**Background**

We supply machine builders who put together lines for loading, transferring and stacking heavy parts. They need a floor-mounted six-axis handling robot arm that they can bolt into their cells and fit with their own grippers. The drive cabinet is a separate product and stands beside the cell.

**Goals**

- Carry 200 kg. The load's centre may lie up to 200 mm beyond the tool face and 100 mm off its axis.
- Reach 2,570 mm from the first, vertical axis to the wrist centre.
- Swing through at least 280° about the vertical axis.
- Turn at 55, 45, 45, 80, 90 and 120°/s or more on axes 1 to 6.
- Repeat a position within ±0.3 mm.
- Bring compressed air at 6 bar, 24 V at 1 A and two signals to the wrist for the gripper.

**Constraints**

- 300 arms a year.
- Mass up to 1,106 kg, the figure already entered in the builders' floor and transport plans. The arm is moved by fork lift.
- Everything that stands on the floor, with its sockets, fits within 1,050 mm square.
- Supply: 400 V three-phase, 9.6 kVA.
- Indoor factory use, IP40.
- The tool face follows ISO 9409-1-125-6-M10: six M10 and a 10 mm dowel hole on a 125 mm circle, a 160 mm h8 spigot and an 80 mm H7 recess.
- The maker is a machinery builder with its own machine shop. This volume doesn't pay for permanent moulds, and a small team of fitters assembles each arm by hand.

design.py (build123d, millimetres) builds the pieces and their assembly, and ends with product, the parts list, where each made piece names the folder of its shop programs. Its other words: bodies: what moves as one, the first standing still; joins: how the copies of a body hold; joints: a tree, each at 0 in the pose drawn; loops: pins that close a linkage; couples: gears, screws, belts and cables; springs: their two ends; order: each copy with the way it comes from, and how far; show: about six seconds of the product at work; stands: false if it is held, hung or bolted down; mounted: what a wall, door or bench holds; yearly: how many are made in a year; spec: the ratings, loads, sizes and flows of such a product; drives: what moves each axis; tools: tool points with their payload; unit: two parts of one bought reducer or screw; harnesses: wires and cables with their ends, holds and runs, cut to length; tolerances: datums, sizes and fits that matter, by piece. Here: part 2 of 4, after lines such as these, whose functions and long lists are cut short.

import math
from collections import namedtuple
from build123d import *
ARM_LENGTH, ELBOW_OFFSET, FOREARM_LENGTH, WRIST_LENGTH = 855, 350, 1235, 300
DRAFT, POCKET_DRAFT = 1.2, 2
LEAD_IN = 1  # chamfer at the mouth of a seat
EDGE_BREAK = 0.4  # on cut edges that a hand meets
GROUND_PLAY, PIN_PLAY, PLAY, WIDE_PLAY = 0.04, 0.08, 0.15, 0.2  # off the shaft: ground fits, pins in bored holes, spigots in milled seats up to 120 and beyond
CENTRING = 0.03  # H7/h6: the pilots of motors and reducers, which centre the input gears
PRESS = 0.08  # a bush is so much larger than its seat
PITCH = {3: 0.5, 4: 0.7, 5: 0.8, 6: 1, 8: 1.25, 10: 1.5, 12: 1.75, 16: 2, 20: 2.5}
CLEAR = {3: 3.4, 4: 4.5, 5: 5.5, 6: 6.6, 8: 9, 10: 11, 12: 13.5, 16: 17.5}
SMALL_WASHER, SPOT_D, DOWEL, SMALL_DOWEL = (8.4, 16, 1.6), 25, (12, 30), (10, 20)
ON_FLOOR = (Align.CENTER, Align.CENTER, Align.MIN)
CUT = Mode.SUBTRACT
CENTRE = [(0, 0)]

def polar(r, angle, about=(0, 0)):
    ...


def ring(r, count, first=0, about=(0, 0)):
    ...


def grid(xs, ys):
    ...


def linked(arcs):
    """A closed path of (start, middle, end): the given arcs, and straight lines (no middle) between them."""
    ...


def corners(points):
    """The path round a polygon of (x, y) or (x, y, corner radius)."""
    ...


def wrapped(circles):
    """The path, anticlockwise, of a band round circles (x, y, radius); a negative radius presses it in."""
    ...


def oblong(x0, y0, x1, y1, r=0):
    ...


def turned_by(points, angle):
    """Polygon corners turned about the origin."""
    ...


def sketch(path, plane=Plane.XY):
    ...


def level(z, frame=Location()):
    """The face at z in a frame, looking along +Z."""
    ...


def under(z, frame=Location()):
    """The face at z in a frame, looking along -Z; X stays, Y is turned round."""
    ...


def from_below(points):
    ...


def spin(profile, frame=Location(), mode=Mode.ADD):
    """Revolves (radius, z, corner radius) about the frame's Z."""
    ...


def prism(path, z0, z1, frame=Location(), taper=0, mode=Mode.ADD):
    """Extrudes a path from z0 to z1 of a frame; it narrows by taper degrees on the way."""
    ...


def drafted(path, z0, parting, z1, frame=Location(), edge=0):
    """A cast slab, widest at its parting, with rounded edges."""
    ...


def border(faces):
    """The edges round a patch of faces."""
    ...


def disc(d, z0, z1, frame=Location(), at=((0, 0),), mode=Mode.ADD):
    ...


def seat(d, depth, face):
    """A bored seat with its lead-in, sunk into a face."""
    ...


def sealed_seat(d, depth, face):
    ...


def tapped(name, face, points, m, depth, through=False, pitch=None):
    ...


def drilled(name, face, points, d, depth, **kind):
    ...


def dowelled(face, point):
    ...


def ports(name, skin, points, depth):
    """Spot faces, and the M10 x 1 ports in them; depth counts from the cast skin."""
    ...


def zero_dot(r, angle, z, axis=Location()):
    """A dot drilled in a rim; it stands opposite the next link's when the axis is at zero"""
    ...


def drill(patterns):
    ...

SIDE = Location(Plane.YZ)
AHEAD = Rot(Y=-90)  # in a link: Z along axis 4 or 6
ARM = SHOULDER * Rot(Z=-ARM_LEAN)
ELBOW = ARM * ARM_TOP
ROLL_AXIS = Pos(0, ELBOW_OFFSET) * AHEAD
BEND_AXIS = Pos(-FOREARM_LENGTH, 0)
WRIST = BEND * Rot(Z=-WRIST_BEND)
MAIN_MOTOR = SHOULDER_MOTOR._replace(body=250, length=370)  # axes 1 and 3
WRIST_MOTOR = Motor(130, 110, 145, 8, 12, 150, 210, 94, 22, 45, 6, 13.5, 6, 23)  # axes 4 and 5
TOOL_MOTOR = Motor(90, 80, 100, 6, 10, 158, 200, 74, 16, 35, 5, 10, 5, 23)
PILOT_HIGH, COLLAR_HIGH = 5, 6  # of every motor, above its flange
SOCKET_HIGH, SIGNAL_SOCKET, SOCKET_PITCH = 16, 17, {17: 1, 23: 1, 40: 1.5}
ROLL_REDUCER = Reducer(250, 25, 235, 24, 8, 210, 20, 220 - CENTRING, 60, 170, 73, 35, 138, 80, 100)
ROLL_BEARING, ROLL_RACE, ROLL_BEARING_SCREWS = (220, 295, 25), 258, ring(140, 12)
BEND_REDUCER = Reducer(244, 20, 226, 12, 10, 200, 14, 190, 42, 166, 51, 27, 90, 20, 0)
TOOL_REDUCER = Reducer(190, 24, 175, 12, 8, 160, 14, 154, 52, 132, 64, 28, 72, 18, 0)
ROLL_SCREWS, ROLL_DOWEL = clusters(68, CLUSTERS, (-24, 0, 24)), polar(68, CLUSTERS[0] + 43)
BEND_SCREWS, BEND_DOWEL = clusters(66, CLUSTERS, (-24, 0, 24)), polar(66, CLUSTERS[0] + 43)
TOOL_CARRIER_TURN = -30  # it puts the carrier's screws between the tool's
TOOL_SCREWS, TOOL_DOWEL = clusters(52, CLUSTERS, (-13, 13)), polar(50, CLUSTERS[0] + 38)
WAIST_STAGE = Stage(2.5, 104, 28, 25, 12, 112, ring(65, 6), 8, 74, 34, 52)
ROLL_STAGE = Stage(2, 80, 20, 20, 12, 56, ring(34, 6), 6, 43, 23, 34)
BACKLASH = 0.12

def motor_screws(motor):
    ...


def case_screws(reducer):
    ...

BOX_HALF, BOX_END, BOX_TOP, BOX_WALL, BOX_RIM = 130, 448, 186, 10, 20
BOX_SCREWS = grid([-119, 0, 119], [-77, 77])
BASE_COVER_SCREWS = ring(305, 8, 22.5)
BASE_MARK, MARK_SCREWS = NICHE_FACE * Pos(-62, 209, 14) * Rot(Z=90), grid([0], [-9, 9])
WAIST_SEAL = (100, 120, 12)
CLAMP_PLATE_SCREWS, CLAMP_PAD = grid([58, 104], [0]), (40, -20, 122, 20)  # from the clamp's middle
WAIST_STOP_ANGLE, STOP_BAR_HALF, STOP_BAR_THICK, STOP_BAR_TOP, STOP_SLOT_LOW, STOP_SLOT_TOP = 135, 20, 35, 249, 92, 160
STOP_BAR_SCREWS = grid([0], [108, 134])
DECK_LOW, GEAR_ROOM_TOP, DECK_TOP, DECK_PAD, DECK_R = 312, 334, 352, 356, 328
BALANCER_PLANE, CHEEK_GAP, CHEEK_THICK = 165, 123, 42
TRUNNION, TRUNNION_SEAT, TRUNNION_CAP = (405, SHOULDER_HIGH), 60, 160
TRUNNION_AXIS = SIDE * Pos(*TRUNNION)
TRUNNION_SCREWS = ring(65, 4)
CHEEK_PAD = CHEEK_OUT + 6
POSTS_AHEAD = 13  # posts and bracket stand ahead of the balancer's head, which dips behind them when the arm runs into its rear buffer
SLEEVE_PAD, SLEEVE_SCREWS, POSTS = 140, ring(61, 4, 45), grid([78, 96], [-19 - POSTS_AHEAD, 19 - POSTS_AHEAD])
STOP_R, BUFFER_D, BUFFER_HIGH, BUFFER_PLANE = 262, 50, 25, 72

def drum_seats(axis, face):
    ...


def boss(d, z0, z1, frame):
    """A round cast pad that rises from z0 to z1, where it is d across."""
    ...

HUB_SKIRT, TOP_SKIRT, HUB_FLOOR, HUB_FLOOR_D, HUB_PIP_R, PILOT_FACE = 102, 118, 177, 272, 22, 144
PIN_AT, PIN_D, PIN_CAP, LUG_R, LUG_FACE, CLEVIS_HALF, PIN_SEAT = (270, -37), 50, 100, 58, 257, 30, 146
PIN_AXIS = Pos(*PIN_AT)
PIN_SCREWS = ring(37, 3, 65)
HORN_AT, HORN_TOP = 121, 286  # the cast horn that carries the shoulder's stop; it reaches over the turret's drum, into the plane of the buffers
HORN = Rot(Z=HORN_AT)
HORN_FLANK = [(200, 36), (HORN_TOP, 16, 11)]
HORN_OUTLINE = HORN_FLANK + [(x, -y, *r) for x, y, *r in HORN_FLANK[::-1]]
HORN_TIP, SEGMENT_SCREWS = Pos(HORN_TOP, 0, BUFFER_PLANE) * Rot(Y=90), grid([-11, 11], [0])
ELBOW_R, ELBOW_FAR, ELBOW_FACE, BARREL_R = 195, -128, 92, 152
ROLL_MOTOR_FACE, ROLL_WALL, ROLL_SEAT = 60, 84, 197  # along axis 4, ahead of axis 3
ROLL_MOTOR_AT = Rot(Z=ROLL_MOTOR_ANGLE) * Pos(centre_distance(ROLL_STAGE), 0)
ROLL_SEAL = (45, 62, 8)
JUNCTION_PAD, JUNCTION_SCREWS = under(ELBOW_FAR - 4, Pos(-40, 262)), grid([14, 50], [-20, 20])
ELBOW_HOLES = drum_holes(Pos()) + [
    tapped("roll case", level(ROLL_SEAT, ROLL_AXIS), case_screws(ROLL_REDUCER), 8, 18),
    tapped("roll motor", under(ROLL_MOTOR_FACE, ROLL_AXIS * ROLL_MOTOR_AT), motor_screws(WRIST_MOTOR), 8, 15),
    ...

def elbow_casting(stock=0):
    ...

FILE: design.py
def make_elbow_housing():
    with BuildPart() as elbow:
        add(elbow_casting())
        disc(2 * ELBOW_R, ELBOW_FACE, 125, mode=CUT)
        drum_seats(Pos(), ELBOW_FACE)
        seat(ROLL_REDUCER.spigot, 27, level(ROLL_SEAT, ROLL_AXIS))
        seat(ROLL_SEAL[1], ROLL_SEAL[2] + 1, under(ROLL_MOTOR_FACE, ROLL_AXIS))
        sealed_seat(WRIST_MOTOR.pilot, PILOT_HIGH + 1, under(ROLL_MOTOR_FACE, ROLL_AXIS * ROLL_MOTOR_AT))
        drill(ELBOW_HOLES)
    return elbow.part


# ---------------------------------------------------------------- roll ring and forearm
RING_R, RING_REAR, RING_FACE, RING_SPIGOT = 155, 200, 300, 230
ROLL_OUTPUT = ROLL_SEAT + ROLL_REDUCER.output
ROOT_R, ROOT_ANGLES, ROOT_SEAT = 140, [quarter + side for quarter in range(0, 360, 90) for side in (-15, 15)], 336
ROOT_SCREWS, ROOT_DOWEL = [polar(ROOT_R, angle) for angle in ROOT_ANGLES], polar(ROOT_R, 135)
# Each screw's seat is milled from the side: X across its pocket, Y along the screw, Z out of the pocket.
ROOT_POCKETS = [AHEAD * Pos(*point, ROOT_SEAT) * Rot(Z=90 * (k // 2)) * level(-13.5, SIDE) for k, point in enumerate(ROOT_SCREWS)]
ROOT_SPOT = (-18, 0, 18, 12)
BEARING_FACE, BEARING_SCREW_SEAT = ROLL_SEAT + ROLL_REDUCER.flange + ROLL_BEARING[2], RING_FACE - 11
ROLL_SLEEVE_SCREWS = ring(32, 4, 45)
RING_HOLES = [
    drilled("carrier screws", level(RING_FACE + 5), ROLL_SCREWS, CLEAR[12], 36),
    tapped("forearm screws", level(RING_FACE), ROOT_SCREWS, 12, 30),
    tapped("sleeve screws", level(RING_FACE + 5), ROLL_SLEEVE_SCREWS, 5, 13),
    dowelled(level(RING_FACE), ROOT_DOWEL),
    dowelled(under(ROLL_OUTPUT), *from_below([ROLL_DOWEL])),
    drilled("bearing screws, heads", level(RING_FACE), ROLL_BEARING_SCREWS, 18, RING_FACE - BEARING_SCREW_SEAT, flat=True),
    drilled("bearing screws", level(BEARING_SCREW_SEAT), ROLL_BEARING_SCREWS, CLEAR[8], BEARING_SCREW_SEAT - BEARING_FACE + 4),
    zero_dot(RING_R + 2, 180, RING_REAR + 7),
]


def ring_casting(stock=0):
    with BuildPart() as cap:
        spin([(0, RING_FACE + 5 + stock), (RING_SPIGOT / 2 + 3, RING_FACE + 5 + stock), (RING_SPIGOT / 2 + 4, RING_FACE + stock), (RING_R - 1, RING_FACE + stock), (RING_R + 1, RING_REAR),
              (145, RING_REAR), (144, BEARING_FACE - 3), (130, BEARING_FACE - 3), (129, ROLL_OUTPUT - 7, 4), (82, ROLL_OUTPUT - 7), (81, ROLL_OUTPUT - 3), (0, ROLL_OUTPUT - 3)])
    return cap.part


def make_roll_ring():
    with BuildPart() as cap:
        add(ring_casting())
        r = (RING_SPIGOT - WIDE_PLAY) / 2
        spin([(r - LEAD_IN, RING_FACE + 5), (r, RING_FACE + 5 - LEAD_IN), (r, RING_FACE), (RING_R, RING_FACE), (RING_R, RING_FACE + 5)], mode=CUT)
        seat(ROLL_BEARING[1], BEARING_FACE - RING_REAR, under(RING_REAR))
        seat(ROLL_REDUCER.carrier, 7, under(ROLL_OUTPUT - 7))
        sealed_seat(ROLL_SEAL[0], 36, level(RING_FACE + 5))
        drill(RING_HOLES)
    return cap.part


TUBE = [(RING_R, 322, 60), (143, 386, 50), (111, 448, 170), (103, 600, 900), (112, 800)]  # radius, station, blend
TUBE_BORE = [(RING_SPIGOT / 2 - 4, RING_FACE + 10), (RING_SPIGOT / 2 - 3, RING_FACE + 16), (RING_SPIGOT / 2 - 1, 404, 40), (98, 446, 150), (91, 600, 900), (96, 780)]
HEAD_REAR, HEAD_R, BEND_R = 880, 129, 138
COVER_FACE, BELT_FLOOR, BEND_WALL, POCKET_FLOOR, BEND_SEAT, BEND_FACE = -225, -180, -164, -163, -135, -119
HEAD_SCOOP = [(-1400, BEND_FACE), (-1092, BEND_FACE, 16), (-1078, -70, 22), (-950, -52, 110), (-884, 116, 90), (-730, 138), (-730, 200), (-1400, 200)]
BELT_PITCH, BELT_TEETH, BELT_WIDE, MOTOR_PULLEY, INPUT_PULLEY = 5, 168, 25, 60, 80
BELT_RUN = BELT_PITCH * (BELT_TEETH - (MOTOR_PULLEY + INPUT_PULLEY) / 2) / 2
BELT_CENTRES = BELT_RUN - (BELT_PITCH * (INPUT_PULLEY - MOTOR_PULLEY) / (2 * math.pi)) ** 2 / (2 * BELT_RUN)
BEND_MOTOR_AT = BEND_AXIS * Pos(BELT_CENTRES, 0)
MOTOR_PLATE, MOTOR_PLATE_SCREWS = (162, 178, 8), grid([-45, 45], [-79, 79])  # it laps the motor's window by 6 at the end of its slots, and so shuts the belt room
INPUT_SPIGOT, INPUT_SCREWS = 62, ring(42, 4, 45)
TENSIONER, TENSIONER_SCREWS = under(BELT_FLOOR, BEND_MOTOR_AT) * Pos(-MOTOR_PLATE[0] / 2 - 17, 0), grid([0], [-15, 15])
FOREARM_PAD, PAD_SCREWS = Pos(-768, 0, 138), grid([0], [-24, 24])  # for the wrist's cables
FOREARM_PAD_OUTLINE = oblong(-13, -35, 13, 35, 6)
COVER_SCREWS = [*[polar(126.5, a, (-FOREARM_LENGTH, 0)) for a in (90, 150, 210, 270)], (-1057, -122), *[polar(117.5, a, (-HEAD_REAR, 0)) for a in (-90, -30, 30, 90)], (-1057, 122)]
FOREARM_CLAMP = Pos(-728, 98, 118) * Rot(Z=-90)
TUBE_CLAMP, TUBE_CLAMP_WALL, CLAMP_SCREWS = Pos(-735, 0, -78) * Rot(Z=90), 20, grid([-24, 24], [0])
BEND_PORTS = [BEND_AXIS * Pos(0, 135.5, -156) * Rot(X=-90), under(BELT_FLOOR + 3, BEND_AXIS * Pos(0, -84))]  # grease in, and out through a hose with the cover off
FOREARM_HOLES = [
    drilled("root screws", under(RING_FACE, AHEAD), ROOT_SCREWS, CLEAR[12], ROOT_SEAT - RING_FACE + 1),
    dowelled(under(RING_FACE, AHEAD), *from_below([ROOT_DOWEL])),
    tapped("tensioner", TENSIONER, TENSIONER_SCREWS, 6, 13),
    tapped("cable tongue", FOREARM_PAD, PAD_SCREWS, 6, 14),
    tapped("case screws", level(BEND_SEAT, BEND_AXIS), case_screws(BEND_REDUCER), 10, 23),
    tapped("clamp plate", FOREARM_CLAMP, CLAMP_PLATE_SCREWS, 8, 16),
    tapped("cover screws", under(COVER_FACE), COVER_SCREWS, 6, 14),
    tapped("motor plate", under(BELT_FLOOR, BEND_MOTOR_AT), MOTOR_PLATE_SCREWS, 8, 17, through=True),
    tapped("input housing", under(BELT_FLOOR, BEND_AXIS), INPUT_SCREWS, 6, 9.5),
    drilled("cable clamp, heads", under(-TUBE_CLAMP_WALL - 10, TUBE_CLAMP), CLAMP_SCREWS, 12, 10, flat=True),
    drilled("cable clamp", under(-TUBE_CLAMP_WALL, TUBE_CLAMP), CLAMP_SCREWS, CLEAR[6], TUBE_CLAMP_WALL + 1),
    *[holes for face, depth in zip(BEND_PORTS, (45, 18)) for holes in ports("grease port", face, CENTRE, depth)],
    zero_dot(BEND_R - 2, 90, BEND_FACE - 11, BEND_AXIS),
]


def head_outline(inset):
    return wrapped([(-FOREARM_LENGTH, 0, BEND_R - inset), (-HEAD_REAR, 0, HEAD_R - inset)])


def pocket_outline(grow=0):
    return wrapped([(-1045, 82, 18 + grow), (-1045, -82, 18 + grow), (-HEAD_REAR, 0, 94 + grow)])


def forearm_casting(stock=0):
    with BuildPart() as forearm:
        prism(head_outline(0), COVER_FACE - 4, 160, taper=POCKET_DRAFT)
        split(bisect_by=Plane.XY.offset(COVER_FACE - stock))
        prism(corners(HEAD_SCOOP), -160, 160, Location(Plane.XZ), mode=CUT)
        fillet(border([f for f in forearm.faces() if f.center().Z > BEND_FACE - 1 and f.normal_at().Z > 0.1]), 5)
        spin([(0, RING_FACE - stock), (RING_R, RING_FACE - stock), *TUBE, (TUBE[-1][0], HEAD_REAR - 30), (0, HEAD_REAR - 30)], AHEAD * Rot(Z=180))
        for pocket in ROOT_POCKETS:
            prism(wrapped([(0, 13.5, 15), (0, 50, 16)]), -3, -84, pocket * Location(Plane.XZ), mode=CUT)
        prism(oblong(*CLAMP_PAD, 8), -40, stock, FOREARM_CLAMP, DRAFT)
        prism(FOREARM_PAD_OUTLINE, -38, stock, FOREARM_PAD, DRAFT)
        prism(pocket_outline(), POCKET_FLOOR, 150, mode=CUT)
        spin([(0, 270), (TUBE_BORE[0][0], 270), *TUBE_BORE, (90, HEAD_REAR), (0, HEAD_REAR)], AHEAD * Rot(Z=180), CUT)
        prism(corners([(-58, 0), (58, 0), (34, -19), (-34, -19)]), -20, 20, TUBE_CLAMP * Location(Plane.XZ))  # seat of the cable clamp
        # belt room with its pads, the motor's window and the reducer's room
        prism(head_outline(22), COVER_FACE - 10, BELT_FLOOR + 3, taper=POCKET_DRAFT, mode=CUT)
        boss(104, BELT_FLOOR + 5, BELT_FLOOR - stock, BEND_AXIS)
        prism(oblong(-109, -91, 87, 91, 10), BELT_FLOOR + 5, BELT_FLOOR - stock, BEND_MOTOR_AT, POCKET_DRAFT)
        prism(oblong(-71, -68, 71, 68, 10), BELT_FLOOR - 10, POCKET_FLOOR + 1, BEND_MOTOR_AT, mode=CUT)
        spigot, flange = BEND_REDUCER.spigot / 2 - 4, BEND_REDUCER.d / 2 - 3
        spin([(0, -190), (27, -190), (27, BEND_WALL), (spigot - 1, BEND_WALL, 3), (spigot, BEND_SEAT + 3), (flange - 1, BEND_SEAT + 3), (flange, -100), (0, -100)], BEND_AXIS, CUT)
    return forearm.part


def make_forearm():
    with BuildPart() as forearm:
        add(forearm_casting())
        seat(RING_SPIGOT, 16, under(RING_FACE, AHEAD))
        for pocket in ROOT_POCKETS:
            prism(oblong(*ROOT_SPOT, 5), 0, 40, pocket, mode=CUT)
        seat(BEND_REDUCER.d + 2, BEND_FACE - BEND_SEAT, level(BEND_FACE, BEND_AXIS))
        seat(BEND_REDUCER.spigot, BEND_REDUCER.spigot_length + 2, level(BEND_SEAT, BEND_AXIS))
        seat(INPUT_SPIGOT, 10, level(BEND_WALL, BEND_AXIS))
        sealed_seat(INPUT_SPIGOT, 10, under(BELT_FLOOR, BEND_AXIS))
        drill(FOREARM_HOLES)
    return forearm.part


# ---------------------------------------------------------------- wrist body
WRIST_SKIRT, WRIST_R, NOSE_ROOT_R, NOSE_R, NOSE_FACE, WRIST_FLOOR = -116, 136, 131, 107, 220, -66
TOOL_MOTOR_FACE, TOOL_WALL, TOOL_SEAT = 118, 138, 204  # along axis 6, ahead of axis 5
BEND_OUTPUT, TOOL_OUTPUT = BEND_SEAT + BEND_REDUCER.output, TOOL_SEAT + TOOL_REDUCER.output
WRIST_MOUTH = [(-98, 160), (-92, 100, 40), (78, -63, 130), (160, -63), (160, 160)]
WRIST_PAD, WRIST_PAD_OUTLINE = Pos(-120, 0, 137), oblong(-22, -44, 20, 44, 6)
WRIST_PORTS = [Pos(0, -134, -93) * Rot(X=90),  # to inspect axis 5's seal
               *[AHEAD * Rot(Z=angle) * Pos(NOSE_R, 0, 176) * Rot(Y=90) for angle in (-90, 90)]]  # grease in and out of axis 6
WRIST_MARK = AHEAD * Rot(Z=-90) * Pos(NOSE_R - 2, 0, 208) * Rot(Y=90)
WRIST_HOLES = [
    drilled("carrier screws", under(BEND_OUTPUT), from_below(BEND_SCREWS), CLEAR[12], 22),
    drilled("carrier screws, heads", level(WRIST_FLOOR + 2), BEND_SCREWS, SPOT_D, 2, flat=True),
    dowelled(under(BEND_OUTPUT), *from_below([BEND_DOWEL])),
    tapped("case screws", level(TOOL_SEAT, AHEAD), case_screws(TOOL_REDUCER), 8, 19),
    tapped("motor screws", under(TOOL_MOTOR_FACE, AHEAD), motor_screws(TOOL_MOTOR), 6, 12),
    tapped("bracket", WRIST_PAD, PAD_SCREWS, 6, 12),
    *[holes for face, depth in zip(WRIST_PORTS, (37, 40, 40)) for holes in ports("port", face, CENTRE, depth)],
    tapped("zero mark", WRIST_MARK, MARK_SCREWS, 3, 5),
    zero_dot(WRIST_R + 1, 90, WRIST_SKIRT + 7),
]


def wrist_casting(stock=0):
    with BuildPart() as wrist:
        spin([(0, -40), (NOSE_ROOT_R - 7, -40), (NOSE_ROOT_R, 5, 150), (NOSE_ROOT_R, 142, 14), (NOSE_R, 158, 12), (NOSE_R, NOSE_FACE + stock), (0, NOSE_FACE + stock)], AHEAD * Rot(Z=180))
        split(bisect_by=Plane.XY.offset(WRIST_SKIRT + 2))
        spin([(0, WRIST_SKIRT), (WRIST_R, WRIST_SKIRT, 2), (WRIST_R - 10, 15), (0, 15)], Rot(Z=180))
        prism(WRIST_PAD_OUTLINE, -20, stock, WRIST_PAD)
        prism(corners(WRIST_MOUTH), -160, 160, Location(Plane.XZ), mode=CUT)
        with BuildPart(mode=CUT):  # the motor's room
            spin([(0, -8), (114, -8), (114, TOOL_MOTOR_FACE - 3, 12), (0, TOOL_MOTOR_FACE - 3)], AHEAD * Rot(Z=180))
            spin([(0, -80), (122, -80), (116, 10), (0, 10)], Rot(Z=180))
            split(bisect_by=Plane.XY.offset(WRIST_FLOOR + 2))
        # rooms of the two reducers
        spin([(0, -130), (128, -130), (126, -103, 3), (100, -103, 2), (98, BEND_OUTPUT - 7), (79, BEND_OUTPUT - 7), (78, BEND_OUTPUT - 3), (0, BEND_OUTPUT - 3)], mode=CUT)
        spin([(0, 100), (36, 100), (36, TOOL_WALL), (76, TOOL_WALL, 8), (76, TOOL_SEAT + 3), (92, TOOL_SEAT + 3), (92, 240), (0, 240)], AHEAD, CUT)
    return wrist.part


def make_wrist_body():
    with BuildPart() as wrist:
        add(wrist_casting())
        seat(BEND_REDUCER.carrier, 7, under(BEND_OUTPUT - 7))
        seat(TOOL_REDUCER.d + 2, NOSE_FACE - TOOL_SEAT, level(NOSE_FACE, AHEAD))
        seat(TOOL_REDUCER.spigot, TOOL_REDUCER.spigot_length + 2, level(TOOL_SEAT, AHEAD))
        prism(oblong(-46, -46, 46, 46, 10), TOOL_MOTOR_FACE - 5, TOOL_MOTOR_FACE, AHEAD, mode=CUT)
        seat(TOOL_MOTOR.pilot, 12, level(TOOL_WALL, AHEAD))
        sealed_seat(TOOL_MOTOR.pilot, 12, under(TOOL_MOTOR_FACE, AHEAD))
        prism(oblong(-20, -30, 12, 30), 0, 5, WRIST_MARK, mode=CUT)
        drill(WRIST_HOLES)
    return wrist.part


# ---------------------------------------------------------------- turned pieces
# outside and inside: (radius, z) from the low end to the high end
Turned = namedtuple("Turned", "outside inside holes", defaults=((), ()))


def stepped(z, *steps, edge=0.5, bore=False):
    """A contour from z through (diameter, where it ends) steps, with a chamfer on each end."""
    points = []
    for d, end in steps:
        points += [(d / 2, z), (d / 2, end)]
        z = end
    way = edge if bore else -edge
    (r0, z0), (r1, z1) = points[0], points[-1]
    return [(r0 + way, z0), (r0, z0 + edge), *points[1:-1], (r1, z1 - edge), (r1 + way, z1)]


def broken(contour, d, z):
    """A contour with an edge break on its corner at that diameter and height."""
    k = contour.index((d / 2, z))
    corner = Vector(contour[k])
    ends = [corner + (Vector(contour[n]) - corner).normalized() * EDGE_BREAK for n in (k - 1, k + 1)]
    return [*contour[:k], *[(end.X, end.Y) for end in ends], *contour[k + 1:]]


def turn(piece):
    ends = piece.outside[-1][1], piece.outside[0][1]
    spin([*piece.outside, *(piece.inside[::-1] or [(0, z) for z in ends])])
    drill(piece.holes)


def turned_part(piece):
    with BuildPart() as part:
        turn(piece)
    return part.part


TOOL_SKIRT, TOOL_STEP, TOOL_SKIRT_D, TOOL_FACE_D, TOOL_SCREW_SEAT = 230, 275, 216, 160, 286
TOOL_BORE = (34, WRIST_LENGTH - 10)  # its diameter, and where it ends in the recess
TOOL_PORT = Pos(TOOL_FACE_D / 2 - 1, 0, 289) * Rot(Y=90)
TOOL_MARK = Rot(Z=-90) * Pos(TOOL_SKIRT_D / 2 - 2, 0, 241) * Rot(Y=90)
TOOL_FLANGE = Turned(  # its face is ISO 9409-1-125-6-M10, with spigot 160 h8 and recess 80 H7
    broken(stepped(TOOL_SKIRT, (TOOL_SKIRT_D, TOOL_STEP), (TOOL_FACE_D, WRIST_LENGTH), edge=1), TOOL_SKIRT_D, TOOL_STEP),
    broken(stepped(TOOL_SKIRT, (193, 239), (160, TOOL_OUTPUT - 6), (TOOL_REDUCER.carrier, TOOL_OUTPUT), TOOL_BORE, (80, WRIST_LENGTH), edge=1, bore=True), *TOOL_BORE),
    [drilled("carrier screws, heads", level(WRIST_LENGTH), turned_by(TOOL_SCREWS, TOOL_CARRIER_TURN), 20, WRIST_LENGTH - TOOL_SCREW_SEAT, flat=True),
     drilled("carrier screws", level(TOOL_SCREW_SEAT), turned_by(TOOL_SCREWS, TOOL_CARRIER_TURN), CLEAR[12], TOOL_SCREW_SEAT - TOOL_OUTPUT + 1),
     dowelled(under(TOOL_OUTPUT, Rot(Z=TOOL_CARRIER_TURN)), *from_below([TOOL_DOWEL])),
     tapped("tool screws", level(WRIST_LENGTH), ring(62.5, 6, 30), 10, 16),
     drilled("tool dowel", level(WRIST_LENGTH), [(-62.5, 0)], 10, 12, reamed=True)])


def make_tool_flange():
    with BuildPart() as flange:
        turn(TOOL_FLANGE)
        prism(oblong(-12, -30, 8, 30), 0, 5, TOOL_PORT, mode=CUT)
        prism(oblong(-12, -30, 12, 30), 0, 5, TOOL_MARK, mode=CUT)
        drill(TOOL_SIDE_HOLES)
    return flange.part


TOOL_SIDE_HOLES = [tapped("side screw", TOOL_PORT, CENTRE, 6, 12), tapped("zero mark", TOOL_MARK, MARK_SCREWS, 3, 5)]
SEAL_TRACK = 25  # a sleeve's hardened and ground end


def sleeve(d, bore, end, lead, flange_d, flange_at, screws, m, *holes):
    """The cables run through it, so its mouths are chamfered; the seal runs on its end. lead: the lip's lead-in to ISO 6194, off the diameter and long"""
    outside = stepped(end, (d - GROUND_PLAY, flange_at), (flange_d, flange_at + 5), edge=1)
    r = outside[1][0]
    outside[:2] = [(r - lead[0] / 2, end), (r, end + lead[1])]
    return Turned(outside, stepped(end, (bore, flange_at + 5), edge=1.5, bore=True), [drilled("screws", level(flange_at + 5), screws, CLEAR[m], 6), *holes])


SLEEVE_END, SLEEVE_BORE, SLEEVE_FLANGE, LINER_SCREWS = 130, 90, 138, ring(60, 2)
WAIST_SLEEVE = sleeve(WAIST_SEAL[0], SLEEVE_BORE, SLEEVE_END, (5.5, 8), SLEEVE_FLANGE, DECK_PAD, SLEEVE_SCREWS, 6,
                      tapped("liner", level(DECK_PAD + 5), LINER_SCREWS, 4, 5, through=True))
ROLL_SLEEVE = sleeve(ROLL_SEAL[0], 36, ROLL_MOTOR_FACE - 2, (3.5, 5), 78, RING_FACE + 5, ROLL_SLEEVE_SCREWS, 5)
# The liner keeps the cables off the steel; its bell mouth stands out below the sleeve
LINER_END, LINER_TOP, LINER_BORE, LINER_PLAY = SLEEVE_END - 8, DECK_PAD + 9, 80, 0.4
LINER_MOUTH = [(4, 0), (2, 2), (0.6, 5), (0, 9)]
SLEEVE_LINER = Turned(stepped(LINER_END, (SLEEVE_BORE - LINER_PLAY, DECK_PAD + 5), (SLEEVE_FLANGE, LINER_TOP)),
                      [(LINER_BORE / 2 + r, LINER_END + z) for r, z in LINER_MOUTH] + [(LINER_BORE / 2 + r, LINER_TOP - z) for r, z in LINER_MOUTH[::-1]],
                      [drilled("screws", level(LINER_TOP), LINER_SCREWS, CLEAR[4], 5), drilled("room for the sleeve's screws", level(LINER_TOP), SLEEVE_SCREWS, 12, 5)])
# The belt runs right over the outer bearing: 500 N on a rating of 10 kN last 70000 h at full speed.
INPUT_BEARING, INPUT_SEAL, INPUT_SEAL_AT = (25, 47, 12), (30, 47, 7), -173.5
INPUT_SHOULDER, END_FLOAT = (-199, -186), 0.2
INPUT_BEARINGS_AT = (INPUT_SHOULDER[0] - INPUT_BEARING[2], INPUT_SHOULDER[1])
INPUT_SEAT = 46.98  # 47 N7
INPUT_HOUSING = Turned(stepped(INPUT_BEARINGS_AT[0], (INPUT_SPIGOT, BELT_FLOOR - 8), (100, BELT_FLOOR), (INPUT_SPIGOT - CENTRING, -166)),
                       stepped(INPUT_BEARINGS_AT[0], (INPUT_SEAT, INPUT_SHOULDER[0]), (42, INPUT_SHOULDER[1]), (INPUT_SEAT, -166), bore=True),
                       [drilled("screws", level(BELT_FLOOR), INPUT_SCREWS, CLEAR[6], 9)])
POST_HIGH = 56
POST = Turned(stepped(0, (16, POST_HIGH)), [(CLEAR[6] / 2, 0), (CLEAR[6] / 2, POST_HIGH)])


def make_waist_sleeve():
    return turned_part(WAIST_SLEEVE)


def make_roll_sleeve():
    return turned_part(ROLL_SLEEVE)


def make_input_housing():
    return turned_part(INPUT_HOUSING)


def make_sleeve_liner():
    return turned_part(SLEEVE_LINER)


def make_post():
    return turned_part(POST)


# ---------------------------------------------------------------- gears
def gear_outline(module, teeth):
    """Involute teeth of 20 degrees, the first one on X."""
    pitch = module * teeth / 2
    base, tip, root = pitch * math.cos(math.radians(20)), pitch + module, pitch - 1.25 * module
    involute = lambda r: math.degrees(math.tan(a := math.acos(min(base / r, 1))) - a)
    half = lambda r: 90 / teeth - math.degrees(BACKLASH / 2 / pitch) + involute(pitch) - involute(r)
    flank = [(r, half(r)) for r in (max(base, root), pitch, tip)]
    arcs = []
    for k in range(teeth):
        rising, falling = ([polar(r, 360 * k / teeth + side * a) for r, a in flank[::-side]] for side in (-1, 1))
        feet = [polar(root, 360 * k / teeth + side * half(root)) for side in (-1, 1)]
        arcs += [(feet[0], None, feet[0]), tuple(rising), tuple(falling), (feet[1], None, feet[1])]
    return linked(arcs)


def keyway(motor, z0, z1):
    prism(oblong(0, -motor.key / 2, motor.key_top + 0.3, motor.key / 2), z0, z1, mode=CUT)


def wheel_blank(stage):
    tip = stage.module * (stage.wheel + 2)
    return Turned([(tip / 2, 0), (tip / 2, stage.width)], stepped(0, (stage.bore, stage.web), (tip - 14 * stage.module, stage.width), bore=True),
                  [drilled("screws", level(stage.web), stage.screws, CLEAR[stage.screw], stage.web + 1)])


def pinion_blank(stage, motor):
    end, tip = COLLAR_HIGH + stage.pinion_length, stage.module * (stage.pinion + 2) / 2
    teeth = end - stage.pinion_width
    return Turned([(stage.hub / 2, COLLAR_HIGH), (stage.hub / 2, teeth), (tip, teeth), (tip, end)], stepped(COLLAR_HIGH, (motor.shaft, end), bore=True))


def wheel(stage):
    with BuildPart() as gear:
        turn(wheel_blank(stage))
        with BuildPart(mode=CUT):
            disc(stage.module * (stage.wheel + 6), 0, stage.width)
            prism(gear_outline(stage.module, stage.wheel), 0, stage.width, mode=CUT)
    return gear.part


def pinion(stage, motor):
    end = COLLAR_HIGH + stage.pinion_length
    with BuildPart() as gear:
        disc(stage.hub, COLLAR_HIGH, end)
        prism(gear_outline(stage.module, stage.pinion), end - stage.pinion_width, end)
        spin([(0, COLLAR_HIGH), *pinion_blank(stage, motor).inside, (0, end)], mode=CUT)
        keyway(motor, 0, end)
    return gear.part


def make_waist_gear():
    return wheel(WAIST_STAGE)


def make_roll_gear():
    return wheel(ROLL_STAGE)


def make_waist_pinion():
    return pinion(WAIST_STAGE, MAIN_MOTOR)


def make_roll_pinion():
    return pinion(ROLL_STAGE, WRIST_MOTOR)


# ---------------------------------------------------------------- balancer
# Its eye sits on the lower arm's pin, so the barrel points at that pin. Z runs rearward along the barrel, from the trunnions.
PIN_PLACE = (TRUNNION_AXIS.inverse() * ARM * PIN_AXIS).position

BALANCER = level(BALANCER_PLANE, TRUNNION_AXIS) * Rot(Z=math.degrees(math.atan2(-PIN_PLACE.Y, -PIN_PLACE.X))) * Rot(Y=90)
ROD = level(-PIN_PLACE.length, BALANCER)
EYE = ROD * AHEAD
BARREL_D, BARREL_BORE, BARREL_FRONT, BARREL_REAR, BOSS_D = 230, 214.5, -362, 322, 70  # tube 230 x 8, honed after welding
SQUARE, SQUARE_CORNER, SQUARE_BORE, SQUARE_THICK, HEAD_THICK = 234, 40, 218, 45, 30
HEAD_SEAT, HEAD_SPIGOT = 222, 5  # the spigot stands in the flange, whose face and seat are ground true to the honed barrel after welding
SQUARE_FACE = BARREL_FRONT - SQUARE_THICK
SPRING_SEAT = SQUARE_FACE + HEAD_SPIGOT
HEAD_SCREWS = grid([-101, 101], [-70, 70]) + grid([-70, 70], [-101, 101])
GUIDE_SEAT, GUIDE_SCREWS, GUIDE_END = 60, ring(47, 4), -HEAD_THICK - HEAD_SPIGOT - 12
ROD_D, ROD_THREAD, EYE_R, EYE_WIDE, EYE_NECK, PISTON_AT, PISTON_THICK = 40, 24, 52, 46, 92, 863, 18
PIN_BEARING, TRUNNION_BUSH, ROD_BUSH = (40, 80, 23), (50, 56, 13), (ROD_D, 44, 40)
EYE_SEAT = 79.97  # 80 N7
GUIDE_RING, GUIDE_RING_AT = (BARREL_BORE - 5.6, BARREL_BORE - 0.6, 10), 4
# The springs are hot-coiled, ground flat at the ends, shot-peened and preset. Together they have 50 N/mm: 10.6 kN at the dead point, 23.3 kN and 6.3 kN m with the arm
# right forward, where they bear 685 MPa, 375 more than at the dead point, and stand 73 clear of solid. Two guides centre them and keep the inner one straight
Spring = namedtuple("Spring", "wire d coils free hand")
OUTER_SPRING, INNER_SPRING = Spring(23, 208, 14, 910, "right"), Spring(17, 154, 19, 905, "left")
SPRING_FITTED, GUIDE_COLLAR = PISTON_AT - PIN_PLACE.length - SPRING_SEAT, 5
BOSS_SIDES = [Rot(Y=-90), Rot(Y=90)]
BOSS_IN, BOSS_OUT = 109, CHEEK_GAP - 0.4  # each boss stands in a blind seat, and is faced after welding
SQUARE_OUTLINE = oblong(-SQUARE / 2, -SQUARE / 2, SQUARE / 2, SQUARE / 2, SQUARE_CORNER)
SQUARE_HOLES = [tapped("head screws", under(0), HEAD_SCREWS, 10, 24)]
HEAD_SUNK = 10
HEAD_HOLES = [drilled("head screws, heads", level(HEAD_THICK), HEAD_SCREWS, 18, HEAD_SUNK, flat=True), drilled("head screws", level(HEAD_THICK), HEAD_SCREWS, CLEAR[10], HEAD_THICK + 1),
              tapped("guide screws", level(HEAD_THICK), GUIDE_SCREWS, 8, 16)._replace(depth=HEAD_THICK + HEAD_SPIGOT + 1)]
TRUNNION_BOSS = Turned(stepped(BOSS_IN, (BOSS_D - WIDE_PLAY, BOSS_OUT)), stepped(BOSS_IN, (TRUNNION_BUSH[1], BOSS_OUT), bore=True))
SADDLE_TOP, SADDLE_LONG, SADDLE_FOOT = 137, 90, polar(BARREL_D / 2, 64)  # 22 thick, for the 20.5 shank of a DIN 580 M12 eye bolt
SADDLE_OUTLINE = linked([((-SADDLE_FOOT[0], SADDLE_FOOT[1]), (0, BARREL_D / 2), SADDLE_FOOT), *[((x, SADDLE_TOP), None, (x, SADDLE_TOP)) for x in (SADDLE_FOOT[0], -SADDLE_FOOT[0])]])
SADDLE_HOLES = [tapped("eye bolt", Pos(0, SADDLE_TOP, SADDLE_LONG / 2) * Rot(X=-90), CENTRE, 12, SADDLE_TOP - BARREL_D / 2 + 1, through=True)]
# The cap's hole vents the barrel. With the arm at the dead point, 7.8 degrees forward, the fitter's M16 jack screw in it pushes the eye out 6.5 mm, to its pin.
END_CAP = Turned(stepped(-2, (BARREL_BORE - 1, 0), (BARREL_D, 10), edge=1), holes=[tapped("jack screw", level(10), CENTRE, 16, 12, through=True)])
ROD_GUIDE = Turned(stepped(GUIDE_END, (GUIDE_SEAT - PIN_PLAY, 0), (120, 12), (70, 28)), stepped(GUIDE_END, (ROD_D + 1, -22), (ROD_BUSH[1], 28), bore=True),
                   [drilled("screws", level(12), GUIDE_SCREWS, CLEAR[8], 13)])
PISTON_HUB, NUT_SEAT = -32, -10  # the nut is sunk in the hub, to leave the springs the barrel's whole length
NUT_RECESS, PISTON_FILLET = 52, 4  # the wall round the nut carries the springs' whole force, and is rounded at both roots
ROD_FLATS = (36, 16)  # across, long: they hold the rod while the eye and the nut are torqued
ROD_ENDS, ROD_RELIEF = (EYE_NECK - 30, PISTON_AT + NUT_SEAT + 28), (21, 5)
BALANCER_ROD = Turned(stepped(ROD_ENDS[0], (ROD_THREAD, EYE_NECK), (ROD_D - GROUND_PLAY, PISTON_AT + PISTON_HUB), (ROD_THREAD, ROD_ENDS[1]), edge=1.5))
PISTON = Turned(stepped(PISTON_HUB, (GUIDE_SEAT - PLAY, 0), (BARREL_BORE - 2, PISTON_THICK), edge=1),
                stepped(PISTON_HUB, (ROD_THREAD + 0.2, NUT_SEAT), (NUT_RECESS, PISTON_THICK), bore=True))
SPRING_GUIDE = Turned(stepped(0, (OUTER_SPRING.d - 2 * OUTER_SPRING.wire - 2, GUIDE_COLLAR), (INNER_SPRING.d - 2 * INNER_SPRING.wire - 4, 150), edge=3),
                      stepped(0, (GUIDE_SEAT + 0.3, 150), edge=PISTON_FILLET + 1, bore=True))  # its collar centres the outer spring
# A screw through the pin draws a cup in the far lug toward the pin's shoulder, and clamps two spacers and the bearing's inner ring between them, with no load on the clevis.
# The spacers' collars let the eye roll 0.7 degrees. The bearing's seat is hardened, and ground to 40 k5
SPACER_END, PIN_JOURNAL, PIN_END, PIN_SCREW_SEAT = 27.5, PIN_BEARING[0] + 0.01, -129, -5
PIN_SHOULDER, CUP_MOUTH = (BALANCER_PLANE - LUG_FACE + side * SPACER_END for side in (1, -1))
ROD_PIN = Turned(stepped(PIN_END, (PIN_JOURNAL, PIN_SHOULDER), (PIN_D - GROUND_PLAY, 0), (PIN_CAP, 8), edge=1), stepped(PIN_END, (CLEAR[12], PIN_SCREW_SEAT), (20, 8), bore=True),
                 [drilled("screws", level(8), PIN_SCREWS, CLEAR[8], 9), tapped("jacking holes", level(8), ring(37, 3, 5), 6, 8, through=True)])
PIN_CUP = Turned(stepped(1 - PIN_SEAT, (PIN_D - GROUND_PLAY, CUP_MOUTH)), stepped(1 - PIN_SEAT, (12 - PITCH[12], PIN_END - 1), (PIN_BEARING[0] + 0.05, CUP_MOUTH), bore=True),
                 [tapped("draw screw", under(1 - PIN_SEAT), CENTRE, 12, 15, through=True), drilled("pin spanner", under(1 - PIN_SEAT), ring(16, 2), 5, 6)])
EYE_SPACER = Turned(stepped(PIN_BEARING[2] / 2, (PIN_D, EYE_WIDE / 2 + 0.6), (96, SPACER_END)), stepped(PIN_BEARING[2] / 2, (PIN_BEARING[0] + 0.1, SPACER_END), edge=1, bore=True))
TRUNNION_PIN = Turned(broken(stepped(-CHEEK_THICK - 13, (TRUNNION_BUSH[0] - PLAY, -CHEEK_THICK), (TRUNNION_SEAT - PIN_PLAY, 0), (TRUNNION_CAP, 10), (62, 24), edge=1), TRUNNION_CAP, 10),
                      holes=[drilled("screws", level(10), TRUNNION_SCREWS, CLEAR[10], 11), tapped("jacking holes", level(10), ring(65, 4, 45), 8, 10, through=True)])
EYE_OUTLINE = wrapped([(0, 0, EYE_R), (61, -50, -20), (EYE_NECK - 3, -27, 3), (EYE_NECK - 3, 27, 3), (61, 50, -20)])
SET_SCREW_AT, SET_SCREW_LENGTH = 76, 10  # it locks the rod in the eye
EYE_NIPPLE = Rot(Z=65) * Pos(EYE_R, 0) * Rot(Y=90)  # over the groove in the bearing's outer ring
EYE_HOLES = [tapped("rod", Pos(EYE_NECK, 0) * Rot(Y=90), CENTRE, ROD_THREAD, 34, pitch=2), tapped("set screw", level(EYE_WIDE / 2), [(SET_SCREW_AT, 0)], 8, 13, through=True),
             tapped("grease nipple", EYE_NIPPLE, CENTRE, 6, 12, through=True)]
CIRCLIP_GROOVE, CIRCLIP_THICK = 83.5, 2.5


def make_barrel():
    with BuildPart() as barrel:
        disc(BARREL_D, BARREL_FRONT, BARREL_REAR, Rot(Z=-90))
        disc(BARREL_BORE, BARREL_FRONT, BARREL_REAR, Rot(Z=-90), mode=CUT)
        for side in BOSS_SIDES:
            disc(BOSS_D, BOSS_IN, BARREL_D, side, mode=CUT)
    return barrel.part


def make_barrel_flange():
    with BuildPart() as flange:
        prism(SQUARE_OUTLINE, 0, SQUARE_THICK)
        disc(SQUARE_BORE, 0, SQUARE_THICK, mode=CUT)
        seat(HEAD_SEAT, HEAD_SPIGOT + 1, under(0))
        drill(SQUARE_HOLES)
    return flange.part


def make_barrel_head():
    with BuildPart() as head:
        prism(SQUARE_OUTLINE, 0, HEAD_THICK)
        r = (HEAD_SEAT - PLAY) / 2
        spin([(0, 0), (r, 0), (r, LEAD_IN - HEAD_SPIGOT), (r - LEAD_IN, -HEAD_SPIGOT), (0, -HEAD_SPIGOT)])
        seat(GUIDE_SEAT, HEAD_THICK, level(HEAD_THICK))
        seat(GUIDE_SEAT, HEAD_THICK, under(-HEAD_SPIGOT))
        drill(HEAD_HOLES)
    return head.part


def make_rod_eye():
    _, bore, wide = PIN_BEARING
    with BuildPart() as eye:
        prism(EYE_OUTLINE, -EYE_WIDE / 2, EYE_WIDE / 2)
        disc(bore - 8, -EYE_WIDE, EYE_WIDE, mode=CUT)
        seat(EYE_SEAT, (EYE_WIDE + wide) / 2, level(EYE_WIDE / 2))
        disc(CIRCLIP_GROOVE, wide / 2, wide / 2 + CIRCLIP_THICK + 0.15, mode=CUT)  # DIN 472
        drill(EYE_HOLES)
    return eye.part


def make_trunnion_boss():
    return turned_part(TRUNNION_BOSS)


def make_lifting_pad():
    return plate_part(Plate(SADDLE_OUTLINE, SADDLE_LONG, []), SADDLE_HOLES)


def make_end_cap():
    return turned_part(END_CAP)


def make_rod_guide():
    return turned_part(ROD_GUIDE)


def make_balancer_rod():
    root, wide = ROD_RELIEF
    with BuildPart() as rod:
        turn(BALANCER_ROD)
        spin([(root / 2, EYE_NECK - wide, wide / 2), (ROD_D / 2, EYE_NECK - wide), (ROD_D / 2, EYE_NECK), (root / 2, EYE_NECK, wide / 2)], mode=CUT)
        for side in (Pos(), Rot(Z=180)):
            prism(oblong(ROD_FLATS[0] / 2, -ROD_D / 2, ROD_D, ROD_D / 2), EYE_NECK, EYE_NECK + ROD_FLATS[1], side, mode=CUT)
    return rod.part


def make_piston():
    with BuildPart() as piston:
        turn(PISTON)
        for d, z in ((GUIDE_SEAT - PLAY, 0), (NUT_RECESS, NUT_SEAT)):
            fillet([e for e in piston.edges().filter_by(GeomType.CIRCLE) if math.dist((e.radius, e.arc_center.Z), (d / 2, z)) < 0.01], PISTON_FILLET)
        add(level(GUIDE_RING_AT) * tube(*GUIDE_RING), mode=CUT)
    return piston.part


def make_spring_guide():
    return turned_part(SPRING_GUIDE)


def make_rod_pin():
    return turned_part(ROD_PIN)


def make_pin_cup():
    return turned_part(PIN_CUP)


def make_eye_spacer():
    return turned_part(EYE_SPACER)


def make_trunnion_pin():
    return turned_part(TRUNNION_PIN)


def tube(bore, d, length):
    with BuildPart() as part:
        disc(d, 0, length)
        disc(bore, 0, length, mode=CUT)
    return part.part


def bush(bore, d, length):
    return tube(bore, d + PRESS, length)


def make_outer_spring():
    return tube(OUTER_SPRING.d - 2 * OUTER_SPRING.wire, OUTER_SPRING.d, SPRING_FITTED)


def make_inner_spring():
    return tube(INNER_SPRING.d - 2 * INNER_SPRING.wire, INNER_SPRING.d, SPRING_FITTED - 2 * GUIDE_COLLAR)


# ---------------------------------------------------------------- stops and belt cover
# The shoulder's segment is polyurethane of 90 Shore A, and straddles the horn. The loaded arm and its rotor bring 1.06 kJ: a limb (230 cm3) and a buffer give 46 mm
# and peak at 46 kN, which is 14 MPa in the limb. The drive's stall force of 51 kN stresses the horn's root with 160 MPa.
SEGMENT_R, SEGMENT_HALF, SEGMENT_THICK = (234, 298), 20, 50  # it meets each buffer 2.5 degrees past the range
SEGMENT = level(BUFFER_PLANE - SEGMENT_THICK / 2, ARM * HORN)
SEGMENT_HOLES = [drilled("screws", Pos(SEGMENT_R[1], 0, SEGMENT_THICK / 2) * Rot(Y=90), SEGMENT_SCREWS, CLEAR[6], SEGMENT_R[1] - HORN_TOP + 1)]


def segment_outline():
    (inner, outer), ((x0, y0), (x1, y1, _)) = SEGMENT_R, HORN_FLANK
    x = inner - 1.7  # where the horn's flank crosses the inner arc
    y = y0 + (y1 - y0) * (x - x0) / (x1 - x0)
    notch = [arc for arc in corners([(x, y), *HORN_OUTLINE[1:3], (x, -y)]) if arc[1]]
    return linked([(polar(outer, -SEGMENT_HALF), (outer, 0), polar(outer, SEGMENT_HALF)), (polar(inner, SEGMENT_HALF), polar(inner, 14), (x, y)), *notch,
                   ((x, -y), polar(inner, -14), polar(inner, -SEGMENT_HALF))])


SEGMENT_OUTLINE = segment_outline()
STOP_BAR_SIDE = [(STOP_BAR_HALF - PLAY / 2, STOP_SLOT_LOW + 1, 10), (STOP_BAR_HALF - PLAY / 2, STOP_SLOT_TOP, 60), (13, STOP_BAR_TOP, 3)]
STOP_BAR_OUTLINE = corners(STOP_BAR_SIDE + [(-x, *rest) for x, *rest in STOP_BAR_SIDE[::-1]])
STOP_BAR_HOLES = [drilled("screws", level(STOP_BAR_THICK), STOP_BAR_SCREWS, CLEAR[8], STOP_BAR_THICK + 1)]
COVER_HIGH, COVER_WALL, COVER_PARTING = 15, 4.5, COVER_FACE - 11
COVER_SPOT, COVER_SUNK = 13, 1.5  # the spot face under each screw's head
COVER_HOLES = [drilled("screws", level(COVER_FACE), COVER_SCREWS, CLEAR[6], COVER_HIGH + 1),
               drilled("screws, spot faces", under(COVER_FACE - COVER_HIGH), from_below(COVER_SCREWS), COVER_SPOT, COVER_SUNK, flat=True)]


def make_stop_bar():
    return plate_part(Plate(STOP_BAR_OUTLINE, STOP_BAR_THICK, []), STOP_BAR_HOLES)


def make_stop_segment():
    return plate_part(Plate(SEGMENT_OUTLINE, SEGMENT_THICK, []), SEGMENT_HOLES)


TENSIONER_HIGH, TENSIONER_HALF, JACK_HIGH, JACK_LENGTH = 15, 23, 6, 30
TENSIONER_HOLES = [drilled("screws", level(TENSIONER_HIGH), TENSIONER_SCREWS, CLEAR[6], TENSIONER_HIGH + 1),
                   tapped("jack screw", Pos(-TENSIONER_HIGH / 2, 0, JACK_HIGH) * AHEAD, CENTRE, 6, TENSIONER_HIGH, through=True)]


def make_tension_block():
    """Its screw pushes motor 5's plate until the belt's two strands pull 500 N"""
    return plate_part(Plate(oblong(-TENSIONER_HIGH / 2, -TENSIONER_HALF, TENSIONER_HIGH / 2, TENSIONER_HALF), TENSIONER_HIGH, []), TENSIONER_HOLES)


def cover_casting(stock=0):
    with BuildPart() as cover:
        add(drafted(head_outline(0.5), COVER_FACE - COVER_HIGH, COVER_PARTING, COVER_FACE + stock))
        fillet(cover.faces().sort_by(Axis.Z)[0].edges(), 3.5)
        prism(head_outline(24), COVER_FACE + 3, COVER_FACE - COVER_HIGH + COVER_WALL, taper=5, mode=CUT)
        fillet(cover.faces().filter_by(Plane.XY).sort_by(Axis.Z)[1].edges(), 3)
    return cover.part


def make_belt_cover():
    with BuildPart() as cover:
        add(cover_casting())
        drill(COVER_HOLES)
    return cover.part


# ---------------------------------------------------------------- laser-cut plates and bent brackets
Plate = namedtuple("Plate", "outline thick holes windows", defaults=((),))  # holes: (diameter, points)
CLAMP_HIGH, CLAMP_R, CLAMP_THICK, CONDUIT_D, WRIST_BUNDLE_D = 44, 40, 36, 42.5, 21
BASE_BUNDLE_D, WAIST_BUNDLE_D, ARM_BUNDLE_D, CABLE_GUIDE_D, GLAND_GRIP = 33, 39, 29, 54, 40
CLIP_REACH, CLIP_WALL, CLIP_WIDE = 24, 3, 20
COUNTERSINK = 13.6  # ISO 10642 M6
HeavySocket = namedtuple("HeavySocket", "at screws window")  # screws and window: lengths
POWER_INLET, ENCODER_INLET = HeavySocket((-78, 0), 130, 108), HeavySocket((-22, 0), 103, 82)  # sizes 24 B and 16 B
INLET_SCREWS = [(unit.at[0] + x, y) for unit in (POWER_INLET, ENCODER_INLET) for x, y in grid([-16, 16], [-unit.screws / 2, unit.screws / 2])]
BASE_AIR, BASE_SIGNAL, EARTH_STUD = (22, -44), (22, -8), (22, 44)
EARTH_LUG, LOCK_WASHER = 1, (6.4, 11, 0.7)
BOARD, BOARD_AT, BOARD_SCREWS, STANDOFF_HIGH = (62, 122, 1.6), (74, 0), grid([-26, 26], [-56, 56]), 15
CELL_HOLDERS, HOLDER_PEGS = grid([0], [-36.5, -17.5]), [(-23.25, -6), (23.25, 6)]  # for AA cells, on the side toward the hatch
HATCH, HATCH_SCREWS = (BOARD_AT[0], 27), grid([0], [-28, 28])


def round_outline(d):
    return linked([((d / 2, 0), (0, d / 2), (-d / 2, 0)), ((-d / 2, 0), (0, -d / 2), (d / 2, 0))])


def shifted(points, *places):
    return [(x + u, y + v) for u, v in places for x, y in points]


CLAMP_PLATE = Plate(oblong(-42, -20, 120, 20, 4), 6, [(CLEAR[6], CLAMP_SCREWS), (CLEAR[8], CLAMP_PLATE_SCREWS)])
SLIDE_PLATE = Plate(oblong(-MOTOR_PLATE[0] / 2, -MOTOR_PLATE[1] / 2, MOTOR_PLATE[0] / 2, MOTOR_PLATE[1] / 2, 10), MOTOR_PLATE[2], [(WRIST_MOTOR.pilot + 0.3, CENTRE)],
                    [wrapped([(x - 4, y, CLEAR[8] / 2), (x + 4, y, CLEAR[8] / 2)]) for x, y in MOTOR_PLATE_SCREWS])  # its slots tension the belt
SLIDE_PLATE_HOLES = [tapped("motor screws", level(MOTOR_PLATE[2]), motor_screws(WRIST_MOTOR), 8, MOTOR_PLATE[2], through=True)]
CONNECTOR_PLATE = Plate(oblong(-BOX_HALF, -87, BOX_HALF, 87, 10), 4, [(CLEAR[6], BOX_SCREWS), (16.3, [BASE_AIR, BASE_SIGNAL])],
                        [oblong(x - u, y - v, x + u, y + v, 2) for (x, y), u, v in (*[(unit.at, 17.5, unit.window / 2) for unit in (POWER_INLET, ENCODER_INLET)], (HATCH, 31, 20))])
BATTERY_COVER = Plate(oblong(-36, -35, 36, 35, 5), 4, [(CLEAR[4], HATCH_SCREWS)])
CONNECTOR_PLATE_HOLES = [tapped("sockets and cover", level(4), INLET_SCREWS + shifted(HATCH_SCREWS, HATCH), 4, 4, through=True),
                         tapped("standoffs", level(4), shifted(BOARD_SCREWS, BOARD_AT), 3, 4, through=True), tapped("earth", level(4), [EARTH_STUD], 6, 4, through=True)]
BASE_COVER = Plate(round_outline(632), 1.5, [(CLEAR[6], BASE_COVER_SCREWS)])
GLIDE_SHEET = Plate(round_outline(578), 2, [])  # it lies on the cover, under the cables' loop
LARGE_END_WASHER = Plate(round_outline(46), 6, [(CLEAR[8], CENTRE)])
END_WASHER = Plate(round_outline(32), 4, [(CLEAR[6], CENTRE)])
ZERO_MARK = Plate(oblong(-10, -15, 10, 15, 1.5), 2, [(CLEAR[3], MARK_SCREWS)])


def tongue(reach):
    """A cable tie lies in the two notches, so far from the screws"""
    side = [(-10, -33, 3), (10, -33, 3), (10, -12, 3), (reach - 4, -12), (reach - 4, -8), (reach + 4, -8), (reach + 4, -12), (reach + 10, -12, 3)]
    return Plate(corners(side + [(x, -y, *r) for x, y, *r in side[::-1]]), 4, [(CLEAR[6], PAD_SCREWS)])


FOREARM_TIE, WRIST_TIE = 115, 75
FOREARM_TONGUE, WRIST_TONGUE = tongue(FOREARM_TIE), tongue(WRIST_TIE)


def cut_out(plate):
    prism(plate.outline, 0, plate.thick)
    for d, points in plate.holes:
        disc(d, 0, plate.thick, at=points, mode=CUT)
    for window in plate.windows:
        prism(window, 0, plate.thick, mode=CUT)


def plate_part(plate, holes=()):
    with BuildPart() as part:
        cut_out(plate)
        drill(holes)
    return part.part


def make_clamp_plate():
    with BuildPart() as plate:
        cut_out(CLAMP_PLATE)
        with Locations(*CLAMP_SCREWS):
            Cone(COUNTERSINK / 2, 2, COUNTERSINK / 2 - 2, align=ON_FLOOR, mode=CUT)
    return plate.part


def make_motor_plate():
    return plate_part(SLIDE_PLATE, SLIDE_PLATE_HOLES)


def make_connector_plate():
    return plate_part(CONNECTOR_PLATE, CONNECTOR_PLATE_HOLES)


def make_battery_cover():
    return plate_part(BATTERY_COVER)


def make_base_cover():
    return plate_part(BASE_COVER)


def make_glide_sheet():
    return plate_part(GLIDE_SHEET)


def make_forearm_tongue():
    return plate_part(FOREARM_TONGUE)


def make_wrist_tongue():
    return plate_part(WRIST_TONGUE)


def make_large_end_washer():
    return plate_part(LARGE_END_WASHER)


def make_end_washer():
    return plate_part(END_WASHER)


def make_zero_mark():
    with BuildPart() as mark:
        cut_out(ZERO_MARK)
        prism(oblong(-9, -0.08, 9, 0.08), ZERO_MARK.thick - 0.3, ZERO_MARK.thick, mode=CUT)  # engraved tick
    return mark.part


def make_battery_board():
    wide, high, thick = BOARD
    return plate_part(Plate(oblong(-wide / 2, -high / 2, wide / 2, high / 2), thick, [(3.2, BOARD_SCREWS), (2.6, shifted(HOLDER_PEGS, *CELL_HOLDERS))]))


# legs: straight lengths; angles: of the bends, up is positive; holes: (leg, diameter, points); wing: the last leg's wider part (x0, y0, y1)
Bracket = namedtuple("Bracket", "wide legs angles holes wing", defaults=(None,))
SHEET, BEND_RADIUS = 6, 10
FRONT_BRACKET_AT, REAR_BRACKET_AT = SIDE * Pos(-50, 475, CHEEK_PAD), SIDE * Pos(300, 420, CHEEK_PAD)
CENTRE_BRACKET_AT = Pos(108, -POSTS_AHEAD, DECK_PAD + POST_HIGH) * Rot(Z=180)
HUB_BRACKET_AT = ELBOW * Pos(0, 34, HUB_FLOOR) * Rot(Z=90)
WRIST_BRACKET_AT = WRIST * WRIST_PAD * Pos(18, 0) * Rot(Z=180)
WRIST_AIR, WRIST_SIGNAL, WRIST_SPARES = (23, 18), (55, -14), [(23, -14), (55, 18)]  # the spare couplings are for the user's own hoses
FRONT_BRACKET = Bracket(64, (51, 37, 42), (90, -90), [(0, CLEAR[8], grid([12, 32], [-22, 22])), (2, CLEAR[6], grid([22], [-88, -40]))], (3, -105, 32))
REAR_BRACKET = Bracket(64, (96, 46), (-45,), [(0, CLEAR[8], grid([22], [-22, 22])), (1, CLEAR[6], grid([26], [-24, 24]))])
CENTRE_BRACKET = Bracket(60, (48, 35), (-90,), [(0, CLEAR[6], [(CENTRE_BRACKET_AT.position.X - x, y + POSTS_AHEAD) for x, y in POSTS]),
                                                (1, CLEAR[6], grid([18], [-24 - POSTS_AHEAD, 24 - POSTS_AHEAD]))], (3, -38 - POSTS_AHEAD, 38 - POSTS_AHEAD))
HUB_BRACKET = Bracket(44, (33, 95, 42), (90, -90), [(0, CLEAR[8], grid([14], [-11, 11])), (2, CLEAR[6], grid([22], [56, 104]))], (3, -22, 122))
WRIST_BRACKET = Bracket(84, (36, 89), (90,), [(0, CLEAR[6], grid([18], [-24, 24])), (1, 16.3, [WRIST_AIR, WRIST_SIGNAL, *WRIST_SPARES])])
# The wrist's harness plugs in behind the elbow
JUNCTION = dict(zip(("air", "io", "encoder 5", "encoder 6", "motor 5", "motor 6"), grid([62, 96, 130], [-17, 17])))
JUNCTION_CLIP = (160, 0)
JUNCTION_HOLES = [tapped("cable clip", level(SHEET), [JUNCTION_CLIP], 6, SHEET, through=True)]
JUNCTION_BRACKET = Bracket(68, (205, 147), (-90,), [(0, CLEAR[8], JUNCTION_SCREWS), (1, 16.3, list(JUNCTION.values()))])


def bend_frame(leg, length, angle):
    """Where the underside has got to, angle degrees into the bend at the end of a leg."""
    centre = SHEET + BEND_RADIUS if angle > 0 else -BEND_RADIUS
    return leg * Pos(length, 0, centre) * Rot(Y=-angle) * Pos(0, 0, -centre)


def leg_frames(bracket):
    legs = [Location()]
    for length, angle in zip(bracket.legs, bracket.angles):
        legs.append(bend_frame(legs[-1], length, angle))
    return legs


def clamp_seat(bracket):
    (x, y0), (_, y1) = bracket.holes[-1][2]
    return leg_frames(bracket)[-1] * Pos(x, (y0 + y1) / 2, SHEET) * Rot(Z=90)


def bracket_part(bracket, holes=()):
    legs, half = leg_frames(bracket), bracket.wide / 2
    with BuildPart() as part:
        for leg, length in zip(legs, bracket.legs):
            prism(oblong(0, -half, length, half), 0, SHEET, leg)
        for leg, length, angle in zip(legs, bracket.legs, bracket.angles):
            centre = Plane(leg * Pos(length, 0, SHEET + BEND_RADIUS if angle > 0 else -BEND_RADIUS))
            revolve(sketch(oblong(-half, 0, half, SHEET), Plane(leg * Pos(length, 0) * SIDE)), Axis(centre.origin, centre.y_dir * -angle), abs(angle))
        if bracket.wing:
            x0, y0, y1 = bracket.wing
            prism(oblong(x0, y0, bracket.legs[-1], y1), 0, SHEET, legs[-1])
        for leg, d, points in bracket.holes:
            disc(d, 0, SHEET, legs[leg], points, CUT)
        drill(holes)
    return part.part


def make_front_bracket():
    return bracket_part(FRONT_BRACKET)


def make_rear_bracket():
    return bracket_part(REAR_BRACKET)


def make_centre_bracket():
    return bracket_part(CENTRE_BRACKET)


def make_hub_bracket():
    return bracket_part(HUB_BRACKET)


def make_junction_bracket():
    return bracket_part(JUNCTION_BRACKET, JUNCTION_HOLES)


def make_wrist_bracket():
    return bracket_part(WRIST_BRACKET)


# ---------------------------------------------------------------- bought: servo motors
def motor_sockets(motor):
    """The mouths of the power and the encoder socket; Z points out of them, X toward the shaft."""
    return [Pos(0, motor.frame / 2 + SOCKET_HIGH, z) * Rot(X=-90) * Rot(Z=-90) for z in (min(-0.6 * motor.body, 65 - motor.body), 20 - motor.length)]


def rotor_profile(motor, gap=0):
    """Journals, magnets, brake disc and encoder disc; with a gap, their room in the stator."""
    journal, core, brake = motor.shaft / 2 + 3 + gap / 10, motor.frame / 4 + gap, motor.cap / 3 + gap
    steps = [(journal, -0.15 * motor.body + gap / 10), (core, -0.7 * motor.body - gap / 10), (journal, -0.85 * motor.body + gap), (brake, -0.85 * motor.body - 8 - gap),
             (journal, 24 - motor.length + gap), (brake, 21 - motor.length - gap)]
    points, z = [(0, COLLAR_HIGH)], COLLAR_HIGH
    for r, end in steps:
        points += [(r, z), (r, end)]
        z = end
    return points + [(0, z)]
